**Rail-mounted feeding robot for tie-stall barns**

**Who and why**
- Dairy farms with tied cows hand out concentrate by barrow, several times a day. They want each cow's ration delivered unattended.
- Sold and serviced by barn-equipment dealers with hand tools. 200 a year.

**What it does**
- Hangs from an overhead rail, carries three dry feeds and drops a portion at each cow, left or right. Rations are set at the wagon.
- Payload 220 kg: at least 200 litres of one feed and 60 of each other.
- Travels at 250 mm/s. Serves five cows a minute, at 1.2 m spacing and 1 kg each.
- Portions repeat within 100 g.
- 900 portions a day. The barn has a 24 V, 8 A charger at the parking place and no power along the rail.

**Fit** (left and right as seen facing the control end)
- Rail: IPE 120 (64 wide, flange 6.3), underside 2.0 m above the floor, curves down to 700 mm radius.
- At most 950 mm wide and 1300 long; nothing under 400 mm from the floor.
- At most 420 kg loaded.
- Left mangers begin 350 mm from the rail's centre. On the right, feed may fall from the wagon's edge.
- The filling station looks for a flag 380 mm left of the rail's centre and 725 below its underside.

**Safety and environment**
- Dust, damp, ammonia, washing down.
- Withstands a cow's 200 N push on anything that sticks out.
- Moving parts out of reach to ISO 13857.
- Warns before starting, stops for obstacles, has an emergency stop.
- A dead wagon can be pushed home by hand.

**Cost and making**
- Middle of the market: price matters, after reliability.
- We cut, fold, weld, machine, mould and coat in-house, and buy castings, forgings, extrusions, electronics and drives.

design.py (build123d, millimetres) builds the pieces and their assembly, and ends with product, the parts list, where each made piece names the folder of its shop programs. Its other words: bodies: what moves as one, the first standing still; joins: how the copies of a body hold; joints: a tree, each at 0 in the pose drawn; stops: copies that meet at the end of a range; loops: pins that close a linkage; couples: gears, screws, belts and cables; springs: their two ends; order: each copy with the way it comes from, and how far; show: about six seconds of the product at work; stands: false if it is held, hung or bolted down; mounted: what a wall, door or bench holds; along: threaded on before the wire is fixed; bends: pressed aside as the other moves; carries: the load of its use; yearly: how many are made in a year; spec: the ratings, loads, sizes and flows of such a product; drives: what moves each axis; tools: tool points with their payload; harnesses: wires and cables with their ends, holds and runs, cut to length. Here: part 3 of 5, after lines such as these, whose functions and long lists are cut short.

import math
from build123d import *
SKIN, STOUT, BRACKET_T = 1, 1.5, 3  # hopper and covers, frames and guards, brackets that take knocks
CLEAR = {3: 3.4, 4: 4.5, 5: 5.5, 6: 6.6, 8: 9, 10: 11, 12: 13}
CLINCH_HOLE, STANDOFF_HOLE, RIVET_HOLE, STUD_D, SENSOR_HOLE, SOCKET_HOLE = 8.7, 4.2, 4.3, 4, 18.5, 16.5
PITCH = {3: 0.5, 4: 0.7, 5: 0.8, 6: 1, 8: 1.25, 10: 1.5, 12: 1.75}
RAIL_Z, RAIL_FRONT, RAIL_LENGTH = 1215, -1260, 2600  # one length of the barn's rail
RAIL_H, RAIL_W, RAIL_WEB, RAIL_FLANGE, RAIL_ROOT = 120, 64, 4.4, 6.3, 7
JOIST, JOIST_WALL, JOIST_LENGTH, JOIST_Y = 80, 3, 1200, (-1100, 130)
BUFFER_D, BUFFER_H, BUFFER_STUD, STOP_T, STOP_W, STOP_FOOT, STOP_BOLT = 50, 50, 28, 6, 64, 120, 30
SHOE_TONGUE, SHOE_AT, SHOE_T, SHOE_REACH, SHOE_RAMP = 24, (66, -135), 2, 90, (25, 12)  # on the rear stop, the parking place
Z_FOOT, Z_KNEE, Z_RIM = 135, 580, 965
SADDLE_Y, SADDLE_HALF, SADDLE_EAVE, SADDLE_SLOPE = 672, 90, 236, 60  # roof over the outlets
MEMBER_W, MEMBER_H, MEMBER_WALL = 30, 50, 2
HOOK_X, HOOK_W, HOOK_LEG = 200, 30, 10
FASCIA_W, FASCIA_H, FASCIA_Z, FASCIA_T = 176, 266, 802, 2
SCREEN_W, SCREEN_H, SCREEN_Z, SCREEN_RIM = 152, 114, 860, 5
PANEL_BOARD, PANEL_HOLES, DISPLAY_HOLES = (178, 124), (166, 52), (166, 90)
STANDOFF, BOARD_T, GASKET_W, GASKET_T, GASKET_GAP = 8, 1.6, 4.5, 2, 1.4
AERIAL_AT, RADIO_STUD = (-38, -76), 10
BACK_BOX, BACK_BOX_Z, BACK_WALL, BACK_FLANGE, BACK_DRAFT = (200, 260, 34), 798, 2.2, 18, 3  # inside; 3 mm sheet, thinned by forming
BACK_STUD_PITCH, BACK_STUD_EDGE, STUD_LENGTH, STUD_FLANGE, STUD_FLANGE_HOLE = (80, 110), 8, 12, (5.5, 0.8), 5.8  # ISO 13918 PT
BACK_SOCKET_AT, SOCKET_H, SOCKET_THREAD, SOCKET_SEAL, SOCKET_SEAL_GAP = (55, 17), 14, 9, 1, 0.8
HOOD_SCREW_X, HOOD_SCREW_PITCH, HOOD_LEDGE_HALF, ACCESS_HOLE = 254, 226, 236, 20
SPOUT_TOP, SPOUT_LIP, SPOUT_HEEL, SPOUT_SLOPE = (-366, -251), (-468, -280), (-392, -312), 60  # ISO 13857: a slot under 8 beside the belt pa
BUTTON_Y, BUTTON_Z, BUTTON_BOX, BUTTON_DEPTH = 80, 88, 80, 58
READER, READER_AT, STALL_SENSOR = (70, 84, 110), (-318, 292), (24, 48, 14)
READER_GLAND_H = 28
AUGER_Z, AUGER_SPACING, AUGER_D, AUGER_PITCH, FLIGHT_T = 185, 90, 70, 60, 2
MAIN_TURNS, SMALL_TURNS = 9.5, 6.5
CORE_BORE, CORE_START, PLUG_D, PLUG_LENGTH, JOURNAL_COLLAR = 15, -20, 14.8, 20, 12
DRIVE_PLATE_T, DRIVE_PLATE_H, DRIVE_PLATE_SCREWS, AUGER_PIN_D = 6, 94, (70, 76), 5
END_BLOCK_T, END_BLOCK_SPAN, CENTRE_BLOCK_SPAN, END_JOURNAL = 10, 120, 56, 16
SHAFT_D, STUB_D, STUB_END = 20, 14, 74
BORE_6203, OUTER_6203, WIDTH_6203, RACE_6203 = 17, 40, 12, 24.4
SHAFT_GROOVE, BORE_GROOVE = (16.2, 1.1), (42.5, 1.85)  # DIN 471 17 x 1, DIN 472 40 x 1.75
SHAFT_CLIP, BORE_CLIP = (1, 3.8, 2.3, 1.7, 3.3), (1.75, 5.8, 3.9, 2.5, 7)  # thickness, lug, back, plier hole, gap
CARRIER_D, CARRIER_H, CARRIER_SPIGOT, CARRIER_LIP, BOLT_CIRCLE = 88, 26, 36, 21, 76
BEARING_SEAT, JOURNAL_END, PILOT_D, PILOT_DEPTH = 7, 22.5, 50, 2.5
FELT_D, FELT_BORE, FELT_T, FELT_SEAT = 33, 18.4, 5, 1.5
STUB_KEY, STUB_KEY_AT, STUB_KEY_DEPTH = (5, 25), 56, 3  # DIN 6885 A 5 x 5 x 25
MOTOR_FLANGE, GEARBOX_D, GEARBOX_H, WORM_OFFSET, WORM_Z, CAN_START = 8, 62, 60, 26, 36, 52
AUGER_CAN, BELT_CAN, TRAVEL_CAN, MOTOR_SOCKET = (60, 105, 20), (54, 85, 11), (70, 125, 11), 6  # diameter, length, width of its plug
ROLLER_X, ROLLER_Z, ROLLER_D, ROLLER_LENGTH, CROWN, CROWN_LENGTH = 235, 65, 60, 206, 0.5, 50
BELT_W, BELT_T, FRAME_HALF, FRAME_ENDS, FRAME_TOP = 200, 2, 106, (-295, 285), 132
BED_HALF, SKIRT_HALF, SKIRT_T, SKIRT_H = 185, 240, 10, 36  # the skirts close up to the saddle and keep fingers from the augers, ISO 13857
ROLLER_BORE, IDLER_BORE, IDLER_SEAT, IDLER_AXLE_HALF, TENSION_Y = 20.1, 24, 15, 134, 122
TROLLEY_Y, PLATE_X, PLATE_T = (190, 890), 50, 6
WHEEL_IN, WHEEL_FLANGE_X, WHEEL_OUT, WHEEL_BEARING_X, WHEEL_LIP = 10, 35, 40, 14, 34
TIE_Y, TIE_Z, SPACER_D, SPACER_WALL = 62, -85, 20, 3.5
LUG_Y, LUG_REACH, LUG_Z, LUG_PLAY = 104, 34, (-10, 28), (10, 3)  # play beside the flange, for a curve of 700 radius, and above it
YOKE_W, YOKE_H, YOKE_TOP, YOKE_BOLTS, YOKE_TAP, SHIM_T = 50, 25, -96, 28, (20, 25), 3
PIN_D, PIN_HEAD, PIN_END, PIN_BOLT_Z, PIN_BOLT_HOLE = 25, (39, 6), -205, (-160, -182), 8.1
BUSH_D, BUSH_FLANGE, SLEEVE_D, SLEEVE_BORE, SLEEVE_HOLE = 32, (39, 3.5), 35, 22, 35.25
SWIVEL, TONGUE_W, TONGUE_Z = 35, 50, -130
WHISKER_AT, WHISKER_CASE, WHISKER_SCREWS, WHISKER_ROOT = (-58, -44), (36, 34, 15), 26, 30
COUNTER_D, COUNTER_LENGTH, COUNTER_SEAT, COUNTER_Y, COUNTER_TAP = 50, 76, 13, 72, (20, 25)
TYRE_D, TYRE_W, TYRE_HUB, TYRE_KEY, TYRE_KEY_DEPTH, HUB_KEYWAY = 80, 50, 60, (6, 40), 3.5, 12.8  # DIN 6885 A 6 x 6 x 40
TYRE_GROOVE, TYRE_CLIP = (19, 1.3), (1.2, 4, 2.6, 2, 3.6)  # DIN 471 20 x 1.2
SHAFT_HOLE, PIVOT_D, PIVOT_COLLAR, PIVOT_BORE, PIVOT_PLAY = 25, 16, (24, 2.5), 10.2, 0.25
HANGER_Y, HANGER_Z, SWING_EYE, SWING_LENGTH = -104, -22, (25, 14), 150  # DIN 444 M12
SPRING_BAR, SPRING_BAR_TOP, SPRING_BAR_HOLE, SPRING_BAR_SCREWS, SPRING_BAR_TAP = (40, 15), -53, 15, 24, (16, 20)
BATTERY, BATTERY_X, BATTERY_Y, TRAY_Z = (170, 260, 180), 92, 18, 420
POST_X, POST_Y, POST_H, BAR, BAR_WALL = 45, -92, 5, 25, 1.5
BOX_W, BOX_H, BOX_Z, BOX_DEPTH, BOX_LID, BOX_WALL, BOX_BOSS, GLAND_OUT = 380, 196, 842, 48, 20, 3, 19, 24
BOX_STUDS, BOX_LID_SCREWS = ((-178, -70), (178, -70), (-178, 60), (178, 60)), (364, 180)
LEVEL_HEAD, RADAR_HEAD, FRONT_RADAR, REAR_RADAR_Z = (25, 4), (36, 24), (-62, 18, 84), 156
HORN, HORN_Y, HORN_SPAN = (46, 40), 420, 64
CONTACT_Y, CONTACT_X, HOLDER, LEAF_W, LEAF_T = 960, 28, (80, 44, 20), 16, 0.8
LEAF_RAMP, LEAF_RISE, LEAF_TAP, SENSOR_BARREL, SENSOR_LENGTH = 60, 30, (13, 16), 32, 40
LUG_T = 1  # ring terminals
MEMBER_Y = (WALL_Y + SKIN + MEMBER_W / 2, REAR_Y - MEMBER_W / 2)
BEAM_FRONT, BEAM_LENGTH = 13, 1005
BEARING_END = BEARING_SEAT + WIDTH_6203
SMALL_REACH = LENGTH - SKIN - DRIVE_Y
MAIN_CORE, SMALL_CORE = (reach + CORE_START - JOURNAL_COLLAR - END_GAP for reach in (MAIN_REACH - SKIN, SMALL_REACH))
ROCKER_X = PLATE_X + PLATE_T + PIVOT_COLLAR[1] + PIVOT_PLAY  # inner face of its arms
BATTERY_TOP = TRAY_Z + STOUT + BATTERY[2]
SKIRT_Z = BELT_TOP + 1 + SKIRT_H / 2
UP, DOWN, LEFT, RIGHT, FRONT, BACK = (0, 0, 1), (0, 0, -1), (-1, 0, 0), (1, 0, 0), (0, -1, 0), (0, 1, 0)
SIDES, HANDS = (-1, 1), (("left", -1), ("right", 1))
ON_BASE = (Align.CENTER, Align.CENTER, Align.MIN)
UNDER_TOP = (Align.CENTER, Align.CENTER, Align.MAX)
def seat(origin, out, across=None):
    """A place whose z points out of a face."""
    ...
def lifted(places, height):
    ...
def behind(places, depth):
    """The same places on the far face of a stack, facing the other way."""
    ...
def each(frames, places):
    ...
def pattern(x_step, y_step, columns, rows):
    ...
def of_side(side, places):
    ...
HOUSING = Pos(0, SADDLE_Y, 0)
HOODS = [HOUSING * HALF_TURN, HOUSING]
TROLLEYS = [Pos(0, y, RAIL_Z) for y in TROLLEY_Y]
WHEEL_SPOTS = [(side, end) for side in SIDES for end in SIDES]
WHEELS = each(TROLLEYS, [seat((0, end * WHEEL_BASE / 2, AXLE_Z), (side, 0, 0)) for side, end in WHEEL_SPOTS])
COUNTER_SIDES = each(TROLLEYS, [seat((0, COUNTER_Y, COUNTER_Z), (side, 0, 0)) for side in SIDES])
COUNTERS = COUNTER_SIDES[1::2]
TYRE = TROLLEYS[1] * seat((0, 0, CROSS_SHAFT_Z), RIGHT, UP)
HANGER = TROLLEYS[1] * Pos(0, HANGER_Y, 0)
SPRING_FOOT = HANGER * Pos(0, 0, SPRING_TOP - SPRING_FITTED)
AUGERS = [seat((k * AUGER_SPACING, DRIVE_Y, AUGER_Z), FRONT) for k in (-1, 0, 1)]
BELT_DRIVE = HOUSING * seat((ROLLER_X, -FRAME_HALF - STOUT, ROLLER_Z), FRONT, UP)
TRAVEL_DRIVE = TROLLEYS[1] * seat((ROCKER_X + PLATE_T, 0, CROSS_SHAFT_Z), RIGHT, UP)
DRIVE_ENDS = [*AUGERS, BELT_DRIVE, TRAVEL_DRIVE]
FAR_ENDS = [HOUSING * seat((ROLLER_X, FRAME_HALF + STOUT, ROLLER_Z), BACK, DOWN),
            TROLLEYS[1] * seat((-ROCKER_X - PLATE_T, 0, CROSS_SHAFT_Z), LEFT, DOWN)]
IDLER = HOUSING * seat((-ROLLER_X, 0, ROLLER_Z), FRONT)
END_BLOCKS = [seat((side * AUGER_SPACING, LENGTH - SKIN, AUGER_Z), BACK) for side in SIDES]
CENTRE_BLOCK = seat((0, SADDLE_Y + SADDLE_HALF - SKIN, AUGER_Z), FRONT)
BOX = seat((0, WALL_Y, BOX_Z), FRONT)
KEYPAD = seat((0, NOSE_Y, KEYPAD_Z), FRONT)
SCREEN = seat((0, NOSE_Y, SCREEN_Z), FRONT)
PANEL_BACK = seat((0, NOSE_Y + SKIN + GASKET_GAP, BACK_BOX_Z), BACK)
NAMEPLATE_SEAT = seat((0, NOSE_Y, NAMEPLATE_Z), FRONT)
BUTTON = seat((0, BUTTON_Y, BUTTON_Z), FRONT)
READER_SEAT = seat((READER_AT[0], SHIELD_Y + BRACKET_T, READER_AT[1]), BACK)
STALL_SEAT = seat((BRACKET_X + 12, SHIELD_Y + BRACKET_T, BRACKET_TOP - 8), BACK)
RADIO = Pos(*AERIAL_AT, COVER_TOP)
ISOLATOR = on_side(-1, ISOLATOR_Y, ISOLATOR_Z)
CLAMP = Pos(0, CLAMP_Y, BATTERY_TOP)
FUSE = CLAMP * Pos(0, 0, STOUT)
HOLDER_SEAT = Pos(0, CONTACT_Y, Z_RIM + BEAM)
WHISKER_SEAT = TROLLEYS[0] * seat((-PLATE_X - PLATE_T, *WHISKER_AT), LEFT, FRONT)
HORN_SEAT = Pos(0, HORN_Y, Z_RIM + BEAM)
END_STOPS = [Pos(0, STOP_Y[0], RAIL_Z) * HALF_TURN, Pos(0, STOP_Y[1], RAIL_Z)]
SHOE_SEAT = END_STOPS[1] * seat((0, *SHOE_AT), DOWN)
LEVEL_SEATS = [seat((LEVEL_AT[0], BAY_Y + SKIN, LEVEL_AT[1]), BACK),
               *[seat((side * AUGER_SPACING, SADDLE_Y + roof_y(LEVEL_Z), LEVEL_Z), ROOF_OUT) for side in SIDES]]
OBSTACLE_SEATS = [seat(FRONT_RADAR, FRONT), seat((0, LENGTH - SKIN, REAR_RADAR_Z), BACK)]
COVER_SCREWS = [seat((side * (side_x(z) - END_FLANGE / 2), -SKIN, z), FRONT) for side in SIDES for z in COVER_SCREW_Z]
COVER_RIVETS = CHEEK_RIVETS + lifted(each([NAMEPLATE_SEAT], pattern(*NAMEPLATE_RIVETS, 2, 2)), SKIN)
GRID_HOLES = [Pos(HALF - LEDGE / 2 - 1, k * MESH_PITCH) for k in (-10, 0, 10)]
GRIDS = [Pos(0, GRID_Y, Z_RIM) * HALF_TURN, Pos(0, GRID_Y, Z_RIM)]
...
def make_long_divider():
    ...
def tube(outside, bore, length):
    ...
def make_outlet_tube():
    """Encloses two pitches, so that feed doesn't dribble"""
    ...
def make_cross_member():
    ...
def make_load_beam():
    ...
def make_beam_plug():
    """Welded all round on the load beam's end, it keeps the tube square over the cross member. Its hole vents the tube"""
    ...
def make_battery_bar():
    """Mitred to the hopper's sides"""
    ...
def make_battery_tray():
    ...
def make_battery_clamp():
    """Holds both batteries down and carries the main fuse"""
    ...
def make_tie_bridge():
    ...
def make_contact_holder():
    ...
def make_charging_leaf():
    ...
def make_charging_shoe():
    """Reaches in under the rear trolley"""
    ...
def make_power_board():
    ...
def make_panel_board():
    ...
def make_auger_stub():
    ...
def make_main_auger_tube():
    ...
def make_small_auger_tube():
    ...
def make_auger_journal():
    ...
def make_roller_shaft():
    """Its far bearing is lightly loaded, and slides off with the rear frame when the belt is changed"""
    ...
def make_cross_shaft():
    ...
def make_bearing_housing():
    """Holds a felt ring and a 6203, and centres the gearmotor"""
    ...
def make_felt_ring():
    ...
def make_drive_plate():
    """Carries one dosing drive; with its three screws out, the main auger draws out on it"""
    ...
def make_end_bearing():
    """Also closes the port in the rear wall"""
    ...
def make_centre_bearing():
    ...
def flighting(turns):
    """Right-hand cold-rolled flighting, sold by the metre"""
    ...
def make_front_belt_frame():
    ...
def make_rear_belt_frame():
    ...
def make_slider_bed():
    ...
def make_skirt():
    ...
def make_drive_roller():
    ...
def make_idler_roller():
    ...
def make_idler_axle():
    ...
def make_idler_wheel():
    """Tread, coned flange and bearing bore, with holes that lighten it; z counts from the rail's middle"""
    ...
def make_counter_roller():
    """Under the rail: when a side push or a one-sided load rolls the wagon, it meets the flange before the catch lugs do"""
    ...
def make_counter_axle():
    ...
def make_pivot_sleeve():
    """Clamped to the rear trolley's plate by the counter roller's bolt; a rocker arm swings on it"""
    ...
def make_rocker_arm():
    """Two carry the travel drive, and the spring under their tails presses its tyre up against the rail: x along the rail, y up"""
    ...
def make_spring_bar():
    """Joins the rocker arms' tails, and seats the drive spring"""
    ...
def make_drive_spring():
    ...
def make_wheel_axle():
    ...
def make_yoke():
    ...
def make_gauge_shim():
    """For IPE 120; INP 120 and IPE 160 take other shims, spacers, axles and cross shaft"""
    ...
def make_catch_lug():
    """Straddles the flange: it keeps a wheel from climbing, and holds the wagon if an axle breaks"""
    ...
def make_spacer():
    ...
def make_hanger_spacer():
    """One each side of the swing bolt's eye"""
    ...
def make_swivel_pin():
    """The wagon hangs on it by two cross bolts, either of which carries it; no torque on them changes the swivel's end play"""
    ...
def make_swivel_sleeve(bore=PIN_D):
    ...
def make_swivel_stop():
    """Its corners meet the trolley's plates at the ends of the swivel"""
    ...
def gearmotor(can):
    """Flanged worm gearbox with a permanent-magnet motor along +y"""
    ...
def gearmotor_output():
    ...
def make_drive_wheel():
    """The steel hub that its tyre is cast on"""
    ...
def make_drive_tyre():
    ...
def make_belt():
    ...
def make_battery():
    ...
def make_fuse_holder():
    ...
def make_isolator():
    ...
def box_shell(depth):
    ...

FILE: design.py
def make_board_box():
    """Sold with bosses and threaded gland entries"""
    with BuildPart() as box:
        add(box_shell(BOX_DEPTH))
        with Locations(*lifted(POWER_POSTS, BOX_BOSS)):
            Cylinder(3.5, BOX_BOSS, align=UNDER_TOP)
            Hole(3 / 2, 8)
        with Locations(*lifted(pattern(*BOX_LID_SCREWS, 2, 2), BOX_DEPTH)):
            Hole(4 / 2, 14)
        with Locations(*BOX_STUDS):
            Hole(CLEAR[4] / 2, 4)
        for name, place in GLANDS.items():
            with Locations(BOX.inverse() * place):
                Hole(PORTS[name][2] / 2, 8)
    return box.part


def make_box_lid():
    with BuildPart() as lid:
        add(box_shell(BOX_LID))
        with GridLocations(*BOX_LID_SCREWS, 2, 2):
            Hole(CLEAR[4] / 2)
    return lid.part


def gland(thread):
    spanner, height, bore = GLAND[thread]
    with BuildPart() as body:
        revolve(turned((bore + 1, -8), (thread, -8, 0.7), (thread, 0), (spanner - 1, 0), (spanner - 1, height, 2.5),
                       (bore, height), (bore, height - 10), (bore + 1, height - 10)), Axis.Z)
        with BuildSketch(Plane.XY, Plane.XY.offset(height - 12)):
            RegularPolygon(spanner / 2, 6, major_radius=False, rotation=30)
            Circle(thread / 2, mode=Mode.SUBTRACT)
        extrude(amount=5)
    return body.part


def make_grommet():
    lip, barb = GROMMET_HOLE + 5, GROMMET_HOLE + 2.5
    with BuildPart() as ring:
        revolve(turned((GROMMET_BORE, 2, 0.5), (lip, 2, 0.8), (lip, 0), (GROMMET_HOLE, 0), (GROMMET_HOLE, -SKIN),
                       (barb, -SKIN), (barb, -SKIN - 2, 1.5), (GROMMET_BORE, -SKIN - 2, 0.5)), Axis.Z)
    return ring.part


def make_access_plug():
    lip, barb = ACCESS_HOLE + 5, ACCESS_HOLE + 2.5
    with BuildPart() as plug:
        revolve(turned((0, 2), (lip, 2, 0.8), (lip, 0), (ACCESS_HOLE, 0), (ACCESS_HOLE, -SKIN), (barb, -SKIN),
                       (barb, -SKIN - 2, 1.5), (ACCESS_HOLE - 5, -SKIN - 2), (ACCESS_HOLE - 5, 0.5), (0, 0.5)), Axis.Z)
    return plug.part


def panel_socket():
    """M12 socket with wire tails, on an M16 x 1.5 thread."""
    with BuildPart() as socket:
        revolve(turned((0, -SOCKET_THREAD), (16, -SOCKET_THREAD, 0.8), (16, SOCKET_SEAL), (12, SOCKET_SEAL), (12, SOCKET_H), (0, SOCKET_H)), Axis.Z)
        with BuildSketch(Plane.XY.offset(SOCKET_SEAL_GAP)):
            RegularPolygon(HEXAGON[16] / 2, 6, major_radius=False)
        extrude(amount=3)
    return socket.part


def make_display():
    """The module's frame and board; its origin lies on the cover's face."""
    with BuildPart() as module:
        with BuildSketch(Plane.XY.offset(-STANDOFF)):
            RectangleRounded(SCREEN_W, SCREEN_H, 2)
        extrude(amount=STANDOFF + FASCIA_T - 0.5)
        with Locations((0, 0, -STANDOFF)):
            Box(SCREEN_W + 2 * GASKET_W, SCREEN_H + 2 * GASKET_W, STANDOFF - SKIN - GASKET_GAP, align=ON_BASE)
            Box(DISPLAY_HOLES[0] + 10, SCREEN_H, BOARD_T, align=UNDER_TOP)
            Box(SCREEN_W - 40, SCREEN_H - 40, 7, align=UNDER_TOP)
            with GridLocations(*DISPLAY_HOLES, 2, 2):
                Hole(3.2 / 2)
        Box(SCREEN_W - 2 * SCREEN_RIM, SCREEN_H - 2 * SCREEN_RIM, FASCIA_T, align=ON_BASE, mode=Mode.SUBTRACT)
        with Locations(DISPLAY_SOCKET):  # JST XH, 4 pins
            Box(14, 7.4, 7, align=UNDER_TOP)
            Box(12.5, 5.9, 5.5, align=UNDER_TOP, mode=Mode.SUBTRACT)
    return module.part


def make_screen():
    with BuildPart() as glass:
        Box(SCREEN_W - 2 * SCREEN_RIM, SCREEN_H - 2 * SCREEN_RIM, 1.1, align=ON_BASE)
    return glass.part


def make_radio():
    with BuildPart() as radio:
        revolve(turned((0, -RADIO_STUD), (12, -RADIO_STUD, 0.6), (12, 0), (24, 0), (24, 8, 2), (13, 10), (11, 48, 3), (0, 48)), Axis.Z)
    return radio.part


def make_button_box():
    with BuildPart() as box:
        with BuildSketch():
            RectangleRounded(BUTTON_BOX, BUTTON_BOX, 8)
        extrude(amount=BUTTON_DEPTH)
        fillet(box.edges().group_by(Axis.Z)[-1], 3)
        revolve(turned((58, BUTTON_DEPTH), (66, BUTTON_DEPTH), (78, BUTTON_DEPTH + 24), (72, BUTTON_DEPTH + 24)), Axis.Z)  # guard ring
        with Locations((0, 0, BUTTON_DEPTH)):
            Cylinder(15, 10, align=ON_BASE)
            Hole(18.2 / 2, 10)
            with GridLocations(BUTTON_BOX - 17, BUTTON_BOX - 17, 2, 2):  # sunk lid screws
                Hole(3, 3)
        with BuildSketch(Plane(BUTTON_SOCKET)):
            RegularPolygon(11, 6)
        extrude(amount=6)
        with Locations(BUTTON_SOCKET):  # M12, 4 pins
            Cylinder(6, SOCKET_H, align=ON_BASE)
        with Locations(*BUTTON_HOLES):
            Hole(4 / 2, 10)
    return box.part


def make_button_head():
    with BuildPart() as head:
        revolve(turned((0, BUTTON_DEPTH - 5), (18, BUTTON_DEPTH - 5), (18, BUTTON_DEPTH + 15), (42, BUTTON_DEPTH + 15),
                       (42, BUTTON_DEPTH + 32), (0, BUTTON_DEPTH + 32)), Axis.Z)
        fillet(head.edges().filter_by(GeomType.CIRCLE).group_by(Axis.Z)[-1], 9)
    return head.part


def make_tag_reader():
    with BuildPart() as reader:
        with BuildSketch():
            RectangleRounded(READER[0], READER[2], 6)
        extrude(amount=READER[1])
        with BuildSketch():
            RectangleRounded(24, READER[2] + 28, 4)
        extrude(amount=3)
        with Locations(*READER_GLANDS):
            Cylinder(8, READER_GLAND_H, align=ON_BASE)
        with Locations(*READER_STUDS):
            Hole(CLEAR[4] / 2, 4)
    return reader.part


def make_stall_sensor():
    with BuildPart() as sensor:
        with BuildSketch():
            RectangleRounded(*STALL_SENSOR[:2], 3)
        extrude(amount=STALL_SENSOR[2])
        with Locations(seat((-12, -16, 7), LEFT)):  # lens
            Cylinder(5, 2)
        with Locations(STALL_SOCKET):  # M8, 4 pins
            Cylinder(4, 8, align=UNDER_TOP)
        with Locations(*STALL_HOLES):
            Hole(3 / 2, 8)
    return sensor.part


def barrel_sensor(head_d, head_h):
    """M18 x 1, with a head at its sensing face and an M12 socket at its tail"""
    with BuildPart() as sensor:
        revolve(turned((0, head_h), (head_d, head_h, 1.5), (head_d, 0), (18, 0), (18, -SENSOR_BARREL, 1), (12, -SENSOR_BARREL),
                       (12, -SENSOR_LENGTH), (0, -SENSOR_LENGTH)), Axis.Z)
    return sensor.part


def make_horn():
    """Sounds before each start, in the open on the load beam"""
    with BuildPart() as horn:
        with BuildSketch():
            SlotCenterToCenter(HORN_SPAN, 16, rotation=90)
        extrude(amount=3)
        revolve(turned((0, 0), (HORN[0], 0), (*HORN, 3), (24, HORN[1]), (16, HORN[1] - 5), (0, HORN[1] - 5)), Axis.Z)
        with Locations(*HORN_STUDS):
            Hole(STUD_FLANGE_HOLE / 2)
    return horn.part


def make_whisker_switch():
    with BuildPart() as switch:
        with BuildSketch():
            RectangleRounded(*WHISKER_CASE[:2], 4)
        extrude(amount=WHISKER_CASE[2])
        Cylinder(7, WHISKER_ROOT, align=ON_BASE)
        with GridLocations(WHISKER_SCREWS, 0, 2, 1):
            Hole(CLEAR[4] / 2)
    return switch.part


def make_whisker():
    with BuildPart() as whisker:
        with BuildLine(Plane.YZ):
            stem = Line((0, WHISKER_ROOT), (0, WHISKER_ROOT + 50))
            JernArc(stem @ 1, stem % 1, 85, -58)
        with BuildSketch(Plane.XY.offset(WHISKER_ROOT)):
            Circle(1.25)
        sweep()
    return whisker.part


def make_buffer():
    with BuildPart() as buffer:
        revolve(turned((0, -BUFFER_STUD), (10, -BUFFER_STUD, 1), (10, 0), (BUFFER_D, 0), (BUFFER_D, BUFFER_H, 2), (0, BUFFER_H)), Axis.Z)
    return buffer.part


# Standard parts

HEXAGON = {4: 7, 5: 8, 6: 10, 8: 13, 10: 16, 12: 18, 16: 19, 18: 24}  # 16 and 18 are panel nuts
HEX_HEAD = {6: 4, 8: 5.3, 10: 6.4, 12: 7.5}
LOCK_NUT = {4: (3.2, 5), 5: (4.7, 6.2), 6: (5.2, 7), 8: (6.8, 9.2), 10: (8.4, 11.4), 12: (10.8, 14.4)}
ROUND_HEAD = {("ISO4762", 4): (7, 4, 0.4, 3), ("ISO4762", 5): (8.5, 5, 0.5, 4), ("ISO4762", 6): (10, 6, 0.6, 5),
              ("ISO7380", 3): (5.7, 1.65, 1.3, 2), ("ISO7380", 4): (7.6, 2.2, 1.8, 2.5),
              ("ISO7380", 6): (10.5, 3.3, 2.7, 4)}  # diameter, height, rounding, key


def screw(standard, d, length):
    with BuildPart() as bolt:
        if standard == "ISO4017":
            with BuildSketch():
                RegularPolygon(HEXAGON[d] / 2, 6, major_radius=False)
            extrude(amount=HEX_HEAD[d])
        else:
            head_d, head_h, rounding, key = ROUND_HEAD[standard, d]
            Cylinder(head_d / 2, head_h, align=ON_BASE)
            fillet(bolt.edges().group_by(Axis.Z)[-1], rounding)
            with BuildSketch(Plane.XY.offset(head_h)):
                RegularPolygon(key / 2, 6, major_radius=False)
            extrude(amount=-0.55 * head_h, mode=Mode.SUBTRACT)
        revolve(turned((0, 0), (d, 0), (d, -length, d / 10), (0, -length)), Axis.Z)
    return bolt.part


def nut(d, height, collar=0):
    with BuildPart() as hexagon:
        with BuildSketch():
            RegularPolygon(HEXAGON[d] / 2, 6, major_radius=False)
        extrude(amount=height)
        if collar:
            with Locations((0, 0, height)):
                Cone(0.47 * HEXAGON[d], 0.4 * HEXAGON[d], collar - height, align=ON_BASE)
        Hole(d / 2)
    return hexagon.part


def lock_nut(d):
    return nut(d, *LOCK_NUT[d])


def make_wing_nut():
    """DIN 315 M12. Run up against the stop nut it sets the drive spring; backed off, it drops the tyre, and the wagon is pushed by hand."""
    with BuildPart() as wing_nut:
        Cone(12, 9.6, 15.6, align=ON_BASE)
        with BuildSketch(Plane.XZ):
            Polygon((8, 5.6), (11, 5.6), (23, 14.4), (30, 27.6), (20.4, 31.2), (8, 15.6), align=None)
            mirror(about=Plane.YZ)
        extrude(amount=2.4, dir=BACK, both=True)
        Hole(12 / 2)
    return wing_nut.part


def make_swing_bolt():
    """Its origin is the middle of the eye, whose bore lies along x."""
    with BuildPart() as bolt:
        add(rod(12, 0, -SWING_LENGTH))
        with Locations(Rot(0, 90, 0)):
            Cylinder(SWING_EYE[0] / 2, SWING_EYE[1])
            Hole(12.1 / 2)
    return bolt.part


def rod(d, top, bottom):
    with BuildPart() as pin:
        revolve(turned((0, top), (d, top, d / 12), (d, bottom, d / 12), (0, bottom)), Axis.Z)
    return pin.part


def make_weld_stud():
    with BuildPart() as stud:
        add(make_stud())
        Cylinder(STUD_FLANGE[0] / 2, STUD_FLANGE[1], align=ON_BASE)
    return stud.part


def make_stud():
    with BuildPart() as stud:
        revolve(turned((0, 0), (STUD_D, 0), (STUD_D, STUD_LENGTH, 0.45), (0, STUD_LENGTH)), Axis.Z)
    return stud.part


def make_clinch_nut():
    with BuildPart() as clinch:
        revolve(turned((6, -0.9), (CLINCH_HOLE, -0.9), (CLINCH_HOLE, 0), (11, 0), (11, 4), (6, 4)), Axis.Z)
    return clinch.part


def make_swivel_bush():
    flange_d, flange_t = BUSH_FLANGE
    with BuildPart() as bush:
        revolve(turned((PIN_D, flange_t, 0.6), (flange_d, flange_t, 0.6), (flange_d, 0), (BUSH_D, 0),
                       (BUSH_D, flange_t - YOKE_H, 0.6), (PIN_D, flange_t - YOKE_H, 0.6)), Axis.Z)
    return bush.part


def rivet(grip):
    with BuildPart() as set_rivet:
        with BuildSketch(Plane.XZ):
            with BuildLine():
                RadiusArc((0, 2.4), (3.5, 0), 3.76)
                Polyline((3.5, 0), (2, 0), (2, -grip), (3.5, -grip))
                RadiusArc((3.5, -grip), (0, -grip - 2.4), 3.76)
                Line((0, -grip - 2.4), (0, 2.4))
            make_face()
        revolve(axis=Axis.Z)
    return set_rivet.part


def parallel_key(width, length):
    with BuildPart() as key:
        with BuildSketch():
            SlotOverall(length, width)
        extrude(amount=width)
    return key.part


def shaft_circlip(clip, groove):
    (t, lug, back, hole, gap), inner = clip, groove[0] / 2
    across = gap / 2 + hole
    with BuildPart() as ring:
        with BuildSketch() as flat:
            with Locations((0, 0.2 * back)):
                Circle(inner + 0.8 * back)
            with Locations(*[(side * across, -0.6 * inner) for side in SIDES]):
                Rectangle(2 * hole, inner + lug, align=(Align.CENTER, Align.MAX))
            Circle(inner + lug, mode=Mode.INTERSECT)
            Circle(inner, mode=Mode.SUBTRACT)
            Rectangle(gap, inner + 2 * lug, align=(Align.CENTER, Align.MAX), mode=Mode.SUBTRACT)
            fillet(flat.vertices(), 0.15 * back)
            with Locations(*[(side * across, -math.sqrt((inner + lug - hole) ** 2 - across ** 2)) for side in SIDES]):
                Circle(hole / 2, mode=Mode.SUBTRACT)
        extrude(amount=t)
    return ring.part

def make_bore_circlip():
    (t, lug, back, hole, gap), outer = BORE_CLIP, BORE_GROOVE[0] / 2
    reach, across = outer - lug + hole, gap / 2 + hole
    turn = math.asin(across / reach)
    with BuildPart() as ring:
        with BuildSketch() as flat:
            Circle(outer + back)
            with Locations((0, -0.2 * back)):
                Circle(outer - 0.8 * back, mode=Mode.SUBTRACT)
            with Locations(Rot(0, 0, math.degrees(turn)) * Pos(-gap / 4, -outer)):
                Rectangle(2 * hole + gap / 2, 2 * lug)
            mirror(about=Plane.YZ)
            Circle(outer, mode=Mode.INTERSECT)
            Rectangle(gap, 2 * outer, align=(Align.CENTER, Align.MAX), mode=Mode.SUBTRACT)
            fillet(flat.vertices(), 0.2 * back)
            with Locations(*[(side * across, -reach * math.cos(turn)) for side in SIDES]):
                Circle(hole / 2, mode=Mode.SUBTRACT)
        extrude(amount=t)
    return ring.part


def spring_pin(d, length):
    """ISO 8752."""
    with BuildPart() as pin:
        Cylinder(d / 2, length, align=UNDER_TOP)
        chamfer(pin.edges().filter_by(GeomType.CIRCLE), 0.22 * d, 0.1 * d)
        Hole(0.3 * d, length)
        Box(0.12 * d, d, length, align=(Align.CENTER, Align.MAX, Align.MAX), mode=Mode.SUBTRACT)
    return pin.part


# Where the copies go

HANG = Pos(0, 0, -SPOUT_HEEL[1])  # in the barn the spout hangs half a metre above the floor
CORES = behind(AUGERS, -CORE_START)
SHAFT_ENDS = DRIVE_ENDS + FAR_ENDS
MOTORS = lifted(DRIVE_ENDS, CARRIER_H)
MOTOR_SCREWS = lifted(each(MOTORS, CARRIER_HOLES), MOTOR_FLANGE)
HOUSING_SCREWS = lifted(each(FAR_ENDS, CARRIER_HOLES), CARRIER_H + 1.6)
IDLER_ENDS = lifted([IDLER, IDLER * Rot(180, 0, 0)], ROLLER_LENGTH / 2 - IDLER_SEAT)
COUNTER_ENDS = lifted(COUNTER_SIDES, COUNTER_LENGTH / 2 - COUNTER_SEAT)
BEARINGS = [*lifted(SHAFT_ENDS, BEARING_SEAT), *IDLER_ENDS, *each(WHEELS, [Pos(0, 0, WHEEL_BEARING_X + k * WIDTH_6203) for k in (1, 0)]), *COUNTER_ENDS]
BORE_CLIPS = lifted(SHAFT_ENDS, BEARING_END) + lifted(WHEELS, WHEEL_BEARING_X - BORE_CLIP[0])
SHAFT_CLIPS = [*lifted(DRIVE_ENDS, BEARING_END), *lifted(IDLER_ENDS, WIDTH_6203), *lifted(WHEELS, WHEEL_BEARING_X - SHAFT_CLIP[0]),
               *lifted(COUNTER_ENDS, WIDTH_6203), *lifted(FAR_ENDS[:1], BEARING_END)]
COUNTER_WASHERS = lifted(COUNTER_SIDES[:2], PLATE_X + PLATE_T) + lifted(COUNTER_SIDES[2:], ROCKER_X + PLATE_T + PIVOT_PLAY)
HANGER_SIDES = [HANGER * seat((0, 0, HANGER_Z), (side, 0, 0)) for side in SIDES]
ROCKER_SCREWS = lifted(each([HANGER * Pos(0, 0, SPRING_BAR_TOP)], SPRING_BAR_HOLES), PLATE_T)
SWIVEL_BOLTS = each(TROLLEYS, lifted(PIN_BOLTS, SLEEVE_D / 2))
PLATE_FACES = [seat((side * (PLATE_X + PLATE_T), 0, 0), (side, 0, 0), (0, side, 0)) for side in SIDES]
YOKE_SCREWS = each(each(TROLLEYS, PLATE_FACES), TROLLEY_HOLES["yoke"][1])
TIE_BOLTS = each(each(TROLLEYS, PLATE_FACES[:1]), TROLLEY_HOLES["tie"][1]) + lifted(HANGER_SIDES[:1], PLATE_X + PLATE_T)
TIE_NUTS = behind(TIE_BOLTS, 2 * (PLATE_X + PLATE_T))
STOP_BOLTS = behind(each(END_STOPS, STOP_HOLES), STOP_T)
BUFFERS = each(END_STOPS, [seat((0, 0, TIE_Z), FRONT)])
RAIL_NUTS = behind(JOIST_BOLTS, JOIST + RAIL_FLANGE) + behind(STOP_BOLTS, STOP_T + RAIL_FLANGE)
POSTS = [Pos(side * BATTERY_X + way * POST_X, POST_Y, BATTERY_TOP + POST_H) for side in SIDES for way in SIDES]
SENSOR_NUTS = behind(LEVEL_SEATS, SKIN) + behind(OBSTACLE_SEATS[:1], BRACKET_T) + behind(OBSTACLE_SEATS[1:], SKIN)
PANEL_SOCKETS = each([PANEL_BACK], BACK_SOCKETS)
SOCKET_NUTS = behind(PANEL_SOCKETS, BACK_WALL) + behind([HOUSING * BELT_SOCKET], SKIN)
WELD_STUDS = each([HORN_SEAT], HORN_STUDS) + lifted(each([PANEL_BACK], BACK_STUDS), -GASKET_GAP)
CONTACT_SCREWS = lifted(LEAF_HOLES[:1], LUG_T) + LEAF_HOLES[1:]
PAN_SCREWS, SPOUT_SCREWS = each(HOODS, PAN_HOLES), each(HOODS, SPOUT_HOLES)
SPOUTS = HOODS[::-1]  # the spout is drawn on the left
BLOCK_WASHERS = lifted(CENTRE_BLOCK_HOLES + END_BLOCK_HOLES, END_BLOCK_T)
BEAM_ENDS = [seat((0, BEAM_FRONT, BEAM_Z), FRONT), seat((0, BEAM_FRONT + BEAM_LENGTH, BEAM_Z), BACK, LEFT)]
SIDE_NUTS = behind(COVER_SCREWS + BELLY_SCREWS, 2 * SKIN) + behind(GRID_SCREWS, BRACKET_T + SKIN) + behind(SHIELD_SCREWS, 2 * BRACKET_T + SKIN)


def on_hosts(table):
    return [(host, place) for host, places in table.items() for place in places]


CLINCH_NUTS = on_hosts({
    "Left side-1": of_side(-1, SIDE_NUTS), "Right side-1": of_side(1, SIDE_NUTS),
    "Front wall-1": behind(DRIVE_PLATE_FIXINGS, DRIVE_PLATE_T + SKIN), "Rear wall-1": behind(END_BLOCK_HOLES, SKIN),
    "Saddle wall-1": behind(CENTRE_BLOCK_HOLES, SKIN), "Battery tray-1": behind(RODS, 0),
    "Belt pan-1": behind(PAN_SCREWS, 2 * SKIN), "Spout-1": behind(SPOUT_SCREWS[:6], 2 * SKIN), "Spout-2": behind(SPOUT_SCREWS[6:], 2 * SKIN),
    "Service hood-1": behind(HOOD_SCREWS[:3], STOUT + SKIN), "Hood-1": behind(HOOD_SCREWS[3:], STOUT + SKIN),
    "Slider bed-1": behind(each([HOUSING], BED_SCREWS), STOUT + SKIN),
    "Front belt frame-1": behind(each([HOUSING], FRAME_SCREWS[:2]), SKIN + STOUT) + behind(each([BELT_DRIVE], CARRIER_HOLES), STOUT),
    "Rear belt frame-1": behind(each([HOUSING], FRAME_SCREWS[2:]), SKIN + STOUT) + behind(each(FAR_ENDS[:1], CARRIER_HOLES), STOUT)})
STUDS = on_hosts({"Front wall-1": lifted(BOX_FIXINGS, -SKIN), "Reader shield-1": lifted(each([READER_SEAT], READER_STUDS), -STOUT),
                  "Battery clamp-1": each([CLAMP], FUSE_HOLES)})
STUD_NUTS = [*lifted(BOX_FIXINGS, BOX_WALL), *lifted(each([READER_SEAT], READER_STUDS), 3), *lifted(each([FUSE], FUSE_HOLES), 4),
             *lifted(WELD_STUDS[:2], 3), *lifted(WELD_STUDS[2:], GASKET_GAP + BACK_WALL)]
GROMMETS = on_hosts({"Front wall-1": WALL_GROMMETS[:2], "Left side-1": WALL_GROMMETS[2:], "Cross divider-1": DIVIDER_GROMMETS,
                     "Saddle wall-1": [SADDLE_GROMMET], "Belly plate-1": BELLY_GROMMETS})
TIE_BRIDGES = list(BRIDGES.values())
GLAND_PORTS = {thread: [name for name, port in PORTS.items() if port[2] == thread] for thread in GLAND}


def hung(piece, places):
    return [HANG * place * piece for place in places]


def places_of(table):
    return [place for _, place in table]


if __name__ == "__main__":
    sheet_screw, output = screw("ISO7380", 6, 10), gearmotor_output()
    assembly = Compound(children=[
        HANG * Pos(0, 0, RAIL_Z) * make_rail(),  # Rail-1
        *hung(make_cross_beam(), [Pos(0, y, RAIL_Z + RAIL_H + JOIST / 2) for y in JOIST_Y]),  # Cross beam
        *hung(make_beam_sleeve(), lifted(JOIST_BOLTS, -JOIST)),  # Beam sleeve
        *hung(screw("ISO4017", 8, 100), JOIST_BOLTS),  # Rail bolt
        *hung(make_end_stop(), END_STOPS),  # End stop
        *hung(make_stop_gusset(), END_STOPS),  # Stop gusset
        *hung(screw("ISO4017", 8, 25), STOP_BOLTS),  # End stop bolt
        *hung(make_buffer(), BUFFERS),  # Buffer
        *hung(lock_nut(8), RAIL_NUTS),  # Nut M8
        *hung(lock_nut(10), behind(BUFFERS, STOP_T)),  # Buffer nut
        HANG * Pos(0, 0, RAIL_Z) * make_marker(),  # Marker-1
        *hung(make_charging_shoe(), SHOES),  # Charging shoe
        *hung(screw("ISO4762", 5, 30), lifted(each([SHOE_SEAT], HOLDER_HOLES), HOLDER[2])),  # Holder screw

        HANG * make_left_side(),  # Left side-1
        HANG * make_right_side(),  # Right side-1
        HANG * make_front_wall(),  # Front wall-1
        HANG * make_rear_wall(),  # Rear wall-1
        HANG * make_cross_divider(),  # Cross divider-1
        HANG * make_saddle_wall(),  # Saddle wall-1
        HANG * make_long_divider(),  # Long divider-1
        HANG * make_main_trough(),  # Main trough-1
        HANG * make_left_trough(),  # Left trough-1
        HANG * make_right_trough(),  # Right trough-1
        *hung(make_outlet_tube(), [HOUSING * seat((k * AUGER_SPACING, way * (SKIN - SADDLE_HALF), AUGER_Z), (0, way, 0)) for k, way in ((-1, -1), (0, 1), (1, -1))]),  # Outlet tube
        *hung(make_cross_member(), [Pos(0, y, Z_RIM - MEMBER_H / 2) for y in MEMBER_Y]),  # Cross member
        HANG * Pos(0, 0, BEAM_Z) * make_load_beam(),  # Load beam-1
        *hung(make_beam_plug(), BEAM_ENDS),  # Beam plug
        *hung(make_swivel_sleeve(), TROLLEYS),  # Swivel sleeve
        *hung(make_swivel_stop(), lifted(TROLLEYS, TONGUE_Z)),  # Swivel stop
        HANG * Pos(0, BATTERY_Y, 0) * make_battery_bar(),  # Battery bar-1
        HANG * make_battery_tray(),  # Battery tray-1
        *hung(make_tie_bridge(), places_of(TIE_BRIDGES)),  # Tie bridge
        *hung(make_clinch_nut(), places_of(CLINCH_NUTS)),  # Clinch nut
        *hung(make_stud(), places_of(STUDS)),  # Stud
        *hung(make_weld_stud(), WELD_STUDS),  # Weld stud
        *hung(lock_nut(4), STUD_NUTS),  # Nut M4
        *hung(make_grommet(), places_of(GROMMETS)),  # Grommet
        *hung(make_guard_grid(), GRIDS),  # Guard grid
        *hung(make_grid_tab(), each(GRIDS, GRID_HOLES)),  # Grid tab
        *hung(make_grid_ledge(), GRIDS),  # Grid ledge
        *hung(sheet_screw, GRID_SCREWS),  # Grid screw
        HANG * make_belly_plate(),  # Belly plate-1
        *hung(sheet_screw, BELLY_SCREWS),  # Belly screw

        *hung(make_auger_stub(), AUGERS),  # Auger stub
        *hung(spring_pin(AUGER_PIN_D, SHAFT_D), each(AUGERS, lifted([AUGER_PIN], SHAFT_D / 2))),  # Auger pin
        *hung(make_auger_journal(), [core * Pos(0, 0, length) for core, length in zip(CORES, (SMALL_CORE, MAIN_CORE, SMALL_CORE))]),  # Auger journal
        HANG * CORES[1] * make_main_auger_tube(),  # Main auger tube-1
        HANG * AUGERS[1] * Pos(0, 0, -DRIVE_PLATE_T - 4) * Rot(180, 0, 60) * flighting(MAIN_TURNS),  # Main flighting-1
        *hung(make_small_auger_tube(), CORES[::2]),  # Small auger tube
        *hung(flighting(SMALL_TURNS), lifted(AUGERS[::2], 4 - SMALL_REACH)),  # Small flighting
        HANG * CENTRE_BLOCK * make_centre_bearing(),  # Centre bearing-1
        *hung(make_end_bearing(), behind(END_BLOCKS, -END_BLOCK_T)),  # End bearing
        *hung(tube(18, 6.4, 1.6), BLOCK_WASHERS),  # Block washer
        *hung(screw("ISO7380", 6, 20), lifted(BLOCK_WASHERS, 1.6)),  # Block screw
        *hung(make_drive_plate(), AUGERS),  # Drive plate
        *hung(screw("ISO7380", 6, 12), DRIVE_PLATE_FIXINGS),  # Drive plate screw
        *hung(make_bearing_housing(), SHAFT_ENDS),  # Bearing housing
        *hung(make_felt_ring(), lifted(SHAFT_ENDS, FELT_SEAT)),  # Felt ring
        *hung(tube(OUTER_6203, RACE_6203 + 0.1, WIDTH_6203), BEARINGS),  # Bearing outer ring
        *hung(tube(RACE_6203, BORE_6203, WIDTH_6203), BEARINGS),  # Bearing inner ring
        *hung(make_bore_circlip(), BORE_CLIPS),  # Bore circlip
        *hung(shaft_circlip(SHAFT_CLIP, SHAFT_GROOVE), SHAFT_CLIPS),  # Shaft circlip
        *hung(parallel_key(*STUB_KEY), each(DRIVE_ENDS, [seat((STUB_D / 2 - STUB_KEY_DEPTH, 0, STUB_KEY_AT), RIGHT, UP)])),  # Drive key
        *hung(gearmotor(AUGER_CAN), MOTORS[:3]),  # Dosing gearmotor
        *hung(output, MOTORS[:3]),  # Dosing gearmotor output
        *hung(screw("ISO4762", 6, 40), MOTOR_SCREWS),  # Motor screw
        *hung(tube(12, 6.4, 1.6), behind(HOUSING_SCREWS, 0)),  # Housing washer
        *hung(screw("ISO4762", 6, 35), HOUSING_SCREWS),  # Housing screw

        *hung(make_outlet_guard(), HOODS),  # Outlet guard
        HANG * HOODS[0] * make_service_hood(),  # Service hood-1
        *hung(make_access_plug(), each(HOODS[:1], ACCESS_HOLES)),  # Access plug
        HANG * HOODS[1] * make_hood(),  # Hood-1
        *hung(sheet_screw, HOOD_SCREWS),  # Hood screw
        HANG * HOUSING * make_belt_pan(),  # Belt pan-1
        *hung(sheet_screw, PAN_SCREWS),  # Pan screw
        *hung(make_spout(), SPOUTS),  # Spout
        *hung(make_spout_plate(), SPOUTS),  # Spout plate
        *hung(make_spout_mesh(), SPOUTS),  # Spout mesh
        *hung(sheet_screw, SPOUT_SCREWS),  # Spout screw
        HANG * HOUSING * make_front_belt_frame(),  # Front belt frame-1
        HANG * HOUSING * make_rear_belt_frame(),  # Rear belt frame-1
        HANG * HOUSING * BELT_SOCKET * panel_socket(),  # Belt socket-1
        *hung(sheet_screw, each([HOUSING], FRAME_SCREWS)),  # Frame screw
        HANG * HOUSING * make_slider_bed(),  # Slider bed-1
        *hung(sheet_screw, each([HOUSING], BED_SCREWS)),  # Bed screw
        *hung(make_skirt(), each(HOODS, [seat((0, FRAME_HALF, SKIRT_Z), FRONT)])),  # Skirt
        *hung(screw("ISO7380", 4, 20), each([HOUSING], SKIRT_SCREWS)),  # Skirt screw
        *hung(tube(9, 4.3, 0.8), behind(each([HOUSING], SKIRT_SCREWS), STOUT + SKIRT_T)),  # Skirt washer
        *hung(lock_nut(4), behind(each([HOUSING], SKIRT_SCREWS), STOUT + SKIRT_T + 0.8)),  # Skirt nut
        HANG * BELT_DRIVE * make_roller_shaft(),  # Roller shaft-1
        HANG * BELT_DRIVE * Pos(ROLLER_PIN.position) * make_drive_roller(),  # Drive roller-1
        HANG * BELT_DRIVE * ROLLER_PIN * Pos(0, 0, 20) * spring_pin(6, 40),  # Roller pin-1
        HANG * IDLER * make_idler_axle(),  # Idler axle-1
        HANG * IDLER * make_idler_roller(),  # Idler roller-1
        *hung(screw("ISO4017", 6, 70), each([HOUSING], TENSION_SCREWS)),  # Tension screw
        *hung(lock_nut(6), behind(each([HOUSING], TENSION_SCREWS), STOUT)),  # Tension nut
        HANG * HOUSING * Pos(0, 0, ROLLER_Z) * make_belt(),  # Belt-1
        HANG * MOTORS[3] * gearmotor(BELT_CAN),  # Belt gearmotor-1
        HANG * MOTORS[3] * output,  # Belt gearmotor output-1

        *hung(make_trolley_plate(), each(TROLLEYS, [seat((x, 0, 0), RIGHT) for x in (-PLATE_X - PLATE_T, PLATE_X)])),  # Trolley plate
        *hung(make_yoke(), lifted(TROLLEYS, YOKE_TOP)),  # Yoke
        *hung(make_gauge_shim(), each(each(TROLLEYS, PLATE_FACES), [Pos(0, YOKE_TOP - YOKE_H / 2, -PLATE_T - SHIM_T)])),  # Gauge shim
        *hung(screw("ISO4017", 10, 25), YOKE_SCREWS),  # Yoke bolt
        *hung(make_spacer(), behind(TIE_BOLTS[:4], PLATE_T)),  # Spacer
        *hung(screw("ISO4017", 12, 130), TIE_BOLTS),  # Tie bolt
        *hung(make_catch_lug(), each(TROLLEYS, [seat((0, end * LUG_Y, 0), (0, -side, 0), (side, 0, 0)) for side, end in WHEEL_SPOTS])),  # Catch lug
        *hung(make_wheel_axle(), WHEELS),  # Wheel axle
        *hung(tube(24, 13, 2.5), lifted(WHEELS, PLATE_X + PLATE_T)),  # Axle washer
        *hung(lock_nut(12), lifted(WHEELS, PLATE_X + PLATE_T + 2.5) + TIE_NUTS),  # Nut M12
        *hung(make_idler_wheel(), WHEELS),  # Idler wheel
        *hung(make_counter_roller(), COUNTERS),  # Counter roller
        *hung(make_counter_axle(), COUNTERS),  # Counter axle
        *hung(tube(20, 10.5, 2), COUNTER_WASHERS),  # Counter washer
        *hung(screw("ISO4017", 10, 25), lifted(COUNTER_WASHERS[:2], 2)),  # Counter bolt
        *hung(screw("ISO4017", 10, 35), lifted(COUNTER_WASHERS[2:], 2)),  # Pivot bolt
        *hung(make_pivot_sleeve(), lifted(COUNTER_SIDES[2:], PLATE_X + PLATE_T)),  # Pivot sleeve
        *hung(make_rocker_arm(), each(TROLLEYS[1:], [seat((x, 0, 0), RIGHT) for x in (-ROCKER_X - PLATE_T, ROCKER_X)])),  # Rocker arm
        HANG * HANGER * Pos(0, 0, SPRING_BAR_TOP) * make_spring_bar(),  # Spring bar-1
        *hung(screw("ISO4762", 6, 20), ROCKER_SCREWS),  # Rocker screw
        *hung(make_hanger_spacer(), lifted(HANGER_SIDES, SWING_EYE[1] / 2)),  # Hanger spacer
        HANG * HANGER * Pos(0, 0, HANGER_Z) * make_swing_bolt(),  # Swing bolt-1
        HANG * SPRING_FOOT * make_drive_spring(),  # Drive spring-1
        HANG * SPRING_FOOT * nut(12, 6),  # Stop nut-1
        HANG * SPRING_FOOT * Pos(0, 0, -3) * tube(37, 13, 3),  # Spring washer-1
        HANG * SPRING_FOOT * Pos(0, 0, -3) * Rot(180, 0, 0) * make_wing_nut(),  # Wing nut-1
        HANG * TRAVEL_DRIVE * make_cross_shaft(),  # Cross shaft-1
        HANG * TYRE * make_drive_wheel(),  # Drive wheel-1
        HANG * TYRE * make_drive_tyre(),  # Drive tyre-1
        HANG * TYRE * seat((SHAFT_D / 2 - TYRE_KEY_DEPTH, 0, 0), RIGHT, UP) * parallel_key(*TYRE_KEY),  # Wheel key-1
        *hung(shaft_circlip(TYRE_CLIP, TYRE_GROOVE), lifted([TYRE], TYRE_W / 2) + behind([TYRE], TYRE_W / 2)),  # Wheel circlip
        HANG * MOTORS[4] * gearmotor(TRAVEL_CAN),  # Travel gearmotor-1
        HANG * MOTORS[4] * output,  # Travel gearmotor output-1
        *hung(make_swivel_bush(), lifted(TROLLEYS, YOKE_TOP)),  # Swivel bush
        *hung(make_swivel_pin(), TROLLEYS),  # Swivel pin
        *hung(screw("ISO4017", 8, 50), SWIVEL_BOLTS),  # Swivel bolt
        *hung(lock_nut(8), behind(SWIVEL_BOLTS, SLEEVE_D)),  # Swivel nut
        HANG * WHISKER_SEAT * make_whisker_switch(),  # Whisker switch-1
        HANG * WHISKER_SEAT * make_whisker(),  # Whisker-1
        *hung(screw("ISO4762", 4, 20), lifted(each([WHISKER_SEAT], pattern(WHISKER_SCREWS, 0, 2, 1)), WHISKER_CASE[2])),  # Whisker screw

        HANG * make_cover_front(),  # Cover front-1
        HANG * make_left_cheek(),  # Left cheek-1
        HANG * make_right_cheek(),  # Right cheek-1
        *hung(make_cover_hook(), pattern(2 * HOOK_X, 0, 2, 1)),  # Cover hook
        HANG * NAMEPLATE_SEAT * make_nameplate(),  # Nameplate-1
        *hung(rivet(2 * SKIN), COVER_RIVETS),  # Cover rivet
        *hung(sheet_screw, COVER_SCREWS),  # Cover screw
        *hung(tube(STANDOFF_HOLE, 3, STANDOFF), behind(STANDOFFS, 0)),  # Standoff
        HANG * KEYPAD * make_fascia(),  # Fascia-1
        HANG * KEYPAD * make_key_mat(),  # Key mat-1
        HANG * KEYPAD * Pos(0, 0, -STANDOFF - BOARD_T) * make_panel_board(),  # Panel board-1
        HANG * SCREEN * Pos(0, 0, -SKIN - GASKET_T) * make_display_gasket(),  # Display gasket-1
        HANG * SCREEN * make_display(),  # Display-1
        HANG * SCREEN * make_screen(),  # Display glass-1
        *hung(screw("ISO7380", 3, 6), behind(STANDOFFS, STANDOFF + BOARD_T)),  # Panel screw
        HANG * RADIO * make_radio(),  # Radio-1
        *hung(nut(12, 6), behind([RADIO], SKIN)),  # Thin nut
        HANG * PANEL_BACK * Pos(0, 0, -GASKET_GAP) * make_panel_box_gasket(),  # Panel box gasket-1
        HANG * PANEL_BACK * make_panel_box(),  # Panel box-1
        *hung(panel_socket(), PANEL_SOCKETS),  # Panel socket
        *hung(tube(HEXAGON[16], 16, SOCKET_SEAL), [*PANEL_SOCKETS, HOUSING * BELT_SOCKET]),  # Socket seal
        *hung(nut(16, 3), SOCKET_NUTS),  # Socket nut

        *hung(make_battery(), [Pos(side * BATTERY_X, BATTERY_Y, TRAY_Z + STOUT) for side in SIDES]),  # Battery
        *hung(screw("ISO4017", 6, 10), lifted(POSTS, LUG_T)),  # Terminal bolt
        HANG * CLAMP * make_battery_clamp(),  # Battery clamp-1
        *hung(rod(6, 0, -200), lifted(RODS, 194)),  # Clamp rod
        *hung(lock_nut(6), lifted(RODS, BATTERY[2] + 2 * STOUT)),  # Clamp nut
        HANG * FUSE * make_fuse_holder(),  # Main fuse-1
        HANG * ISOLATOR * make_isolator(),  # Isolator-1
        HANG * BOX * make_board_box(),  # Board box-1
        HANG * BOX * Pos(0, 0, BOX_DEPTH + BOX_LID) * Rot(180, 0, 0) * make_box_lid(),  # Box lid-1

        *hung(screw("ISO4762", 4, 30), lifted(each([BOX], pattern(*BOX_LID_SCREWS, 2, 2)), BOX_DEPTH + BOX_LID)),  # Lid screw
        HANG * BOX * Pos(0, 0, BOX_BOSS) * make_power_board(),  # Power board-1
        *hung(screw("ISO7380", 3, 8), lifted(each([BOX], POWER_POSTS), BOX_BOSS + BOARD_T)),  # Board screw
        HANG * Pos(0, 0, BOX_Z + BOX_H / 2) * make_notch_foam(),  # Notch foam-1
        *hung(gland(12), [GLANDS[name] for name in GLAND_PORTS[12]]),  # Gland M12
        *hung(gland(16), [GLANDS[name] for name in GLAND_PORTS[16]]),  # Gland M16
        *hung(gland(20), [GLANDS[name] for name in GLAND_PORTS[20]]),  # Gland M20
        HANG * make_button_bracket(),  # Button bracket-1
        HANG * BUTTON * make_button_box(),  # Emergency stop box-1
        HANG * BUTTON * make_button_head(),  # Emergency stop button-1
        *hung(screw("ISO7380", 4, 12), behind(each([BUTTON], BUTTON_HOLES), BRACKET_T) + each([ISOLATOR], ISOLATOR_HOLES)),  # Switch screw
        HANG * make_bracket_pad(),  # Bracket pad-1
        HANG * make_reader_shield(),  # Reader shield-1
        HANG * make_sensor_bracket(),  # Sensor bracket-1
        *hung(screw("ISO7380", 6, 12), SHIELD_SCREWS),  # Bracket screw
        HANG * READER_SEAT * make_tag_reader(),  # Tag reader-1
        HANG * STALL_SEAT * make_stall_sensor(),  # Stall sensor-1
        *hung(screw("ISO7380", 3, 10), behind(each([STALL_SEAT], STALL_HOLES), BRACKET_T)),  # Sensor screw
        *hung(barrel_sensor(*LEVEL_HEAD), LEVEL_SEATS),  # Level sensor
        HANG * make_radar_bracket(),  # Radar bracket-1
        *hung(barrel_sensor(*RADAR_HEAD), OBSTACLE_SEATS),  # Obstacle sensor
        *hung(nut(18, 4), SENSOR_NUTS),  # Sensor nut
        HANG * HORN_SEAT * make_horn(),  # Horn-1
        *hung(make_contact_holder(), [HOLDER_SEAT, SHOE_SEAT]),  # Contact holder
        *hung(rod(5, 30, 0), each([HOLDER_SEAT], HOLDER_HOLES)),  # Holder stud
        *hung(lock_nut(5), lifted(each([HOLDER_SEAT], HOLDER_HOLES), HOLDER[2])),  # Holder nut
        *hung(make_charging_leaf(), LEAVES),  # Charging leaf
        *hung(screw("ISO4762", 5, 12), each(lifted(LEAVES, LEAF_T) + lifted(SHOES, SHOE_T), CONTACT_SCREWS)),  # Leaf screw
    ])


# Pieces

STAINLESS, BLUE = "stainless steel 304", "#1f3a8a paint"


def made(material, finish, *names):
    return {name: {"folder": name.lower().replace(" ", "_"), "material": material, "finish": finish} for name in names}


def standard(name, *uses, finish="stainless steel"):
    return {use: {"bought": name, "finish": finish} for use in uses}


def unit(name, material, finish, grams, *threads, **more):
    return {"bought": name, "material": material, "finish": finish, "grams": grams, **({"threads": list(threads)} if threads else {}), **more}


def thread(d, place, start, end, male=False, pitch=None):
    return {"male": male, "d": d, "pitch": pitch or PITCH[d], "from": list((place * Pos(0, 0, start)).position), "to": list((place * Pos(0, 0, end)).position)}


def geared_drive(name, rating, grams):
    return {name: unit(rating, "aluminium and steel", "dark grey paint", grams - 130), f"{name} output": unit(rating, "steel", "steel", 130)}


HERE = Pos()
STOP_STATION = "emergency stop station 80 x 80, 40 mm head, 2 NC 24 V 3 A, guard ring, M12 socket"
DISPLAY = "graphic LCD module 7 inch, 320 x 240, serial, 5 V 1.5 W"
WHISKER = "whisker limit switch 24 V 1 A, IP67"
DRIVE_WHEEL = "polyurethane drive wheel 80 x 50, 92 Shore A, 250 kg, bore 20 with keyway"
PIECES = {
    **made(STAINLESS, "stainless steel", "Left side", "Right side", "Front wall", "Rear wall", "Cross divider", "Saddle wall",
           "Long divider", "Main trough", "Left trough", "Right trough", "Outlet tube", "Cross member", "Load beam", "Swivel sleeve",
           "Beam plug", "Swivel stop", "Battery bar", "Battery tray", "Battery clamp", "Tie bridge", "Grid tab", "Grid ledge", "Belly plate", "Auger stub",
           "Auger journal", "Main auger tube", "Small auger tube", "Drive plate", "Hood", "Belt pan", "Spout", "Spout plate", "Front belt frame", "Rear belt frame",
           "Slider bed", "Roller shaft", "Idler axle", "Cross shaft", "Cover front", "Left cheek", "Right cheek", "Button bracket",
           "Bracket pad", "Reader shield", "Sensor bracket", "Gauge shim", "Service hood", "Outlet guard", "Radar bracket", "Cover hook", "Drive spring"),
    **made("mild steel S235", BLUE, "Cross beam", "Beam sleeve", "End stop", "Stop gusset", "Marker", "Spacer", "Hanger spacer"),
    **made("structural steel S355", BLUE, "Trolley plate", "Catch lug", "Yoke", "Rocker arm"),
    **made("steel C45", "zinc steel", "Wheel axle", "Idler wheel", "Counter roller", "Counter axle", "Pivot sleeve"),
    **made("alloy steel 42CrMo4", "zinc steel", "Swivel pin"),
    **made("aluminium 6061-T6", "anodised aluminium", "Bearing housing", "Spring bar"),
    **made("aluminium 5052-H32", "anodised aluminium", "Nameplate"),
    **made("ABS", "light grey plastic", "Panel box"),
    **made("acetal (POM)", "white plastic", "Centre bearing", "End bearing", "Drive roller", "Idler roller"),
    **made("acetal (POM)", "black plastic", "Contact holder"),
    **made("phosphor bronze", "bronze", "Charging leaf", "Charging shoe"),
    **made("felt", "grey felt", "Felt ring"),
    **made("rubber EPDM", "black rubber", "Skirt"),
    **made("foam", "black foam", "Display gasket", "Panel box gasket", "Notch foam"),
    **made("acrylic", "#d4d5da plastic", "Fascia"),
    **made("silicone", "#45464e plastic", "Key mat"),
    **made("FR4", "green", "Power board", "Panel board"),
    "Rail": unit("rail IPE 120 x 2600, drilled and painted", "mild steel S235", BLUE, 27000),
    "Buffer": unit("rubber buffer 50 x 50, stud M10 x 28", "rubber", "black rubber", 150, thread(10, HERE, 0, -BUFFER_STUD, True)),
    "Guard grid": unit("welded wire mesh, 4 mm wire at 40 x 40, cut to 276 x 928", STAINLESS, "stainless steel", 1200),
    "Spout mesh": unit("welded wire mesh, 4 mm wire at 40 x 40, cut to 90 x 170", STAINLESS, "stainless steel", 70),
    "Block washer": unit("large washer ISO 7093, 6.4 x 18 x 1.6, A2", STAINLESS, "stainless steel", 2.8),
    "Main flighting": unit("auger flighting 70 x 20, pitch 60, 2 mm, 570 long", STAINLESS, "stainless steel", 530),
    "Small flighting": unit("auger flighting 70 x 20, pitch 60, 2 mm, 390 long", STAINLESS, "stainless steel", 365),
    **geared_drive("Dosing gearmotor", "worm gear motor 24 V 100 W, 30:1, 100 rpm, 6 N m, hollow shaft 14, Hall sensor", 1900),
    **geared_drive("Belt gearmotor", "worm gear motor 24 V 60 W, 12:1, 250 rpm, 1.8 N m, hollow shaft 14", 1450),
    **geared_drive("Travel gearmotor", "worm gear motor 24 V 150 W, 50:1, 60 rpm, 14 N m, hollow shaft 14, two-channel Hall encoder", 2700),
    "Drive wheel": unit(DRIVE_WHEEL, "steel", "steel", 980),
    "Drive tyre": unit(DRIVE_WHEEL, "TPU", "#6b4423 rubber", 130),
    "Belt": unit("endless PVC conveyor belt 200 x 2, 1126 long", "PVC", "#2f6b45 rubber", 550),  # stretched 0.2% as fitted
    "Battery": unit("sealed lead-acid battery 12 V 60 Ah, M6 terminals", "lead and ABS", "dark grey plastic", 19000,
                    *[thread(6, Pos(side * POST_X, POST_Y - BATTERY_Y, BATTERY[2] + POST_H), 0, -12) for side in SIDES]),
    "Main fuse": unit("MIDI fuse 30 A 32 V in a holder with two output terminals", "PA6", "black plastic", 55),
    "Isolator": unit("battery isolator switch 24 V 100 A, IP67", "PA6", "red plastic", 110, *[thread(4, hole, -SKIN, -SKIN - 10) for hole in ISOLATOR_HOLES]),
    "Board box": unit("polycarbonate enclosure base 380 x 196 x 48, IP66", "PC", "light grey plastic", 560,
                      *[thread(3, post, BOX_BOSS, BOX_BOSS - 8) for post in POWER_POSTS],
                      *[thread(4, corner, BOX_DEPTH, BOX_DEPTH - 14) for corner in pattern(*BOX_LID_SCREWS, 2, 2)],
                      *[thread(PORTS[name][2], BOX.inverse() * place, 0, -2 * BOX_WALL, pitch=1.5) for name, place in GLANDS.items()]),
    "Box lid": unit("polycarbonate enclosure lid 380 x 196 x 20 with gasket, IP66", "PC", "clear", 380),
    **{f"Gland M{d}": unit(f"cable gland M{d} x 1.5, nylon, IP68{insert}", "PA6", "grey plastic", d // 2, thread(d, HERE, 0, -8, True, 1.5))
       for d, insert in zip(GLAND, ("", "", ", insert for three 5 mm wires"))},
    "Grommet": unit("EPDM grommet 25 x 20 for 1 mm sheet", "rubber", "black rubber", 1.6),
    "Access plug": unit("EPDM blind grommet 20 for 1 mm sheet", "rubber", "black rubber", 1.6),
    **{name: unit(f"{kind}, IP67, M16 x 1.5, with wire tails", "brass", "nickel", 20, thread(16, HERE, 0, -SOCKET_THREAD, True, 1.5))
       for name, kind in (("Panel socket", "M12 panel socket, 4 pins, 4 A"), ("Belt socket", "M12 power panel socket, 12 A"))},
    "Socket nut": unit("panel nut M16 x 1.5", "brass", "nickel", 3, thread(16, HERE, 0, 3, pitch=1.5)),
    "Socket seal": unit("flat NBR sealing washer 16 x 19 x 1", "rubber", "black rubber", 0.1),
    "Display": unit(DISPLAY, "FR4 and steel", "#4a5068 plastic", 220),
    "Display glass": unit(DISPLAY, "glass", "#a3b2e6 plastic", 40),
    "Radio": unit("radio modem 868 MHz in a stub aerial, serial, 5 V 0.3 W", "ABS", "black plastic", 15, thread(12, HERE, 0, -10, True, 1)),
    "Emergency stop box": unit(STOP_STATION, "ABS", "#e6b422 plastic", 190, *[thread(4, hole, 0, 10) for hole in BUTTON_HOLES]),
    "Emergency stop button": unit(STOP_STATION, "PA6", "#e0283c plastic", 20),
    "Tag reader": unit("transponder reader 125 kHz, RS485, 24 V 3 W", "ABS", "dark grey plastic", 420),
    "Stall sensor": unit("photoelectric sensor 24 V 0.5 W, NPN", "ABS", "black plastic", 30, *[thread(3, hole, 0, 8) for hole in STALL_HOLES]),
    "Level sensor": unit("capacitive level sensor M18 x 1, 24 V 0.3 W, NPN", "PBT", "orange plastic", 25, thread(18, HERE, 0, -SENSOR_BARREL, True, 1)),
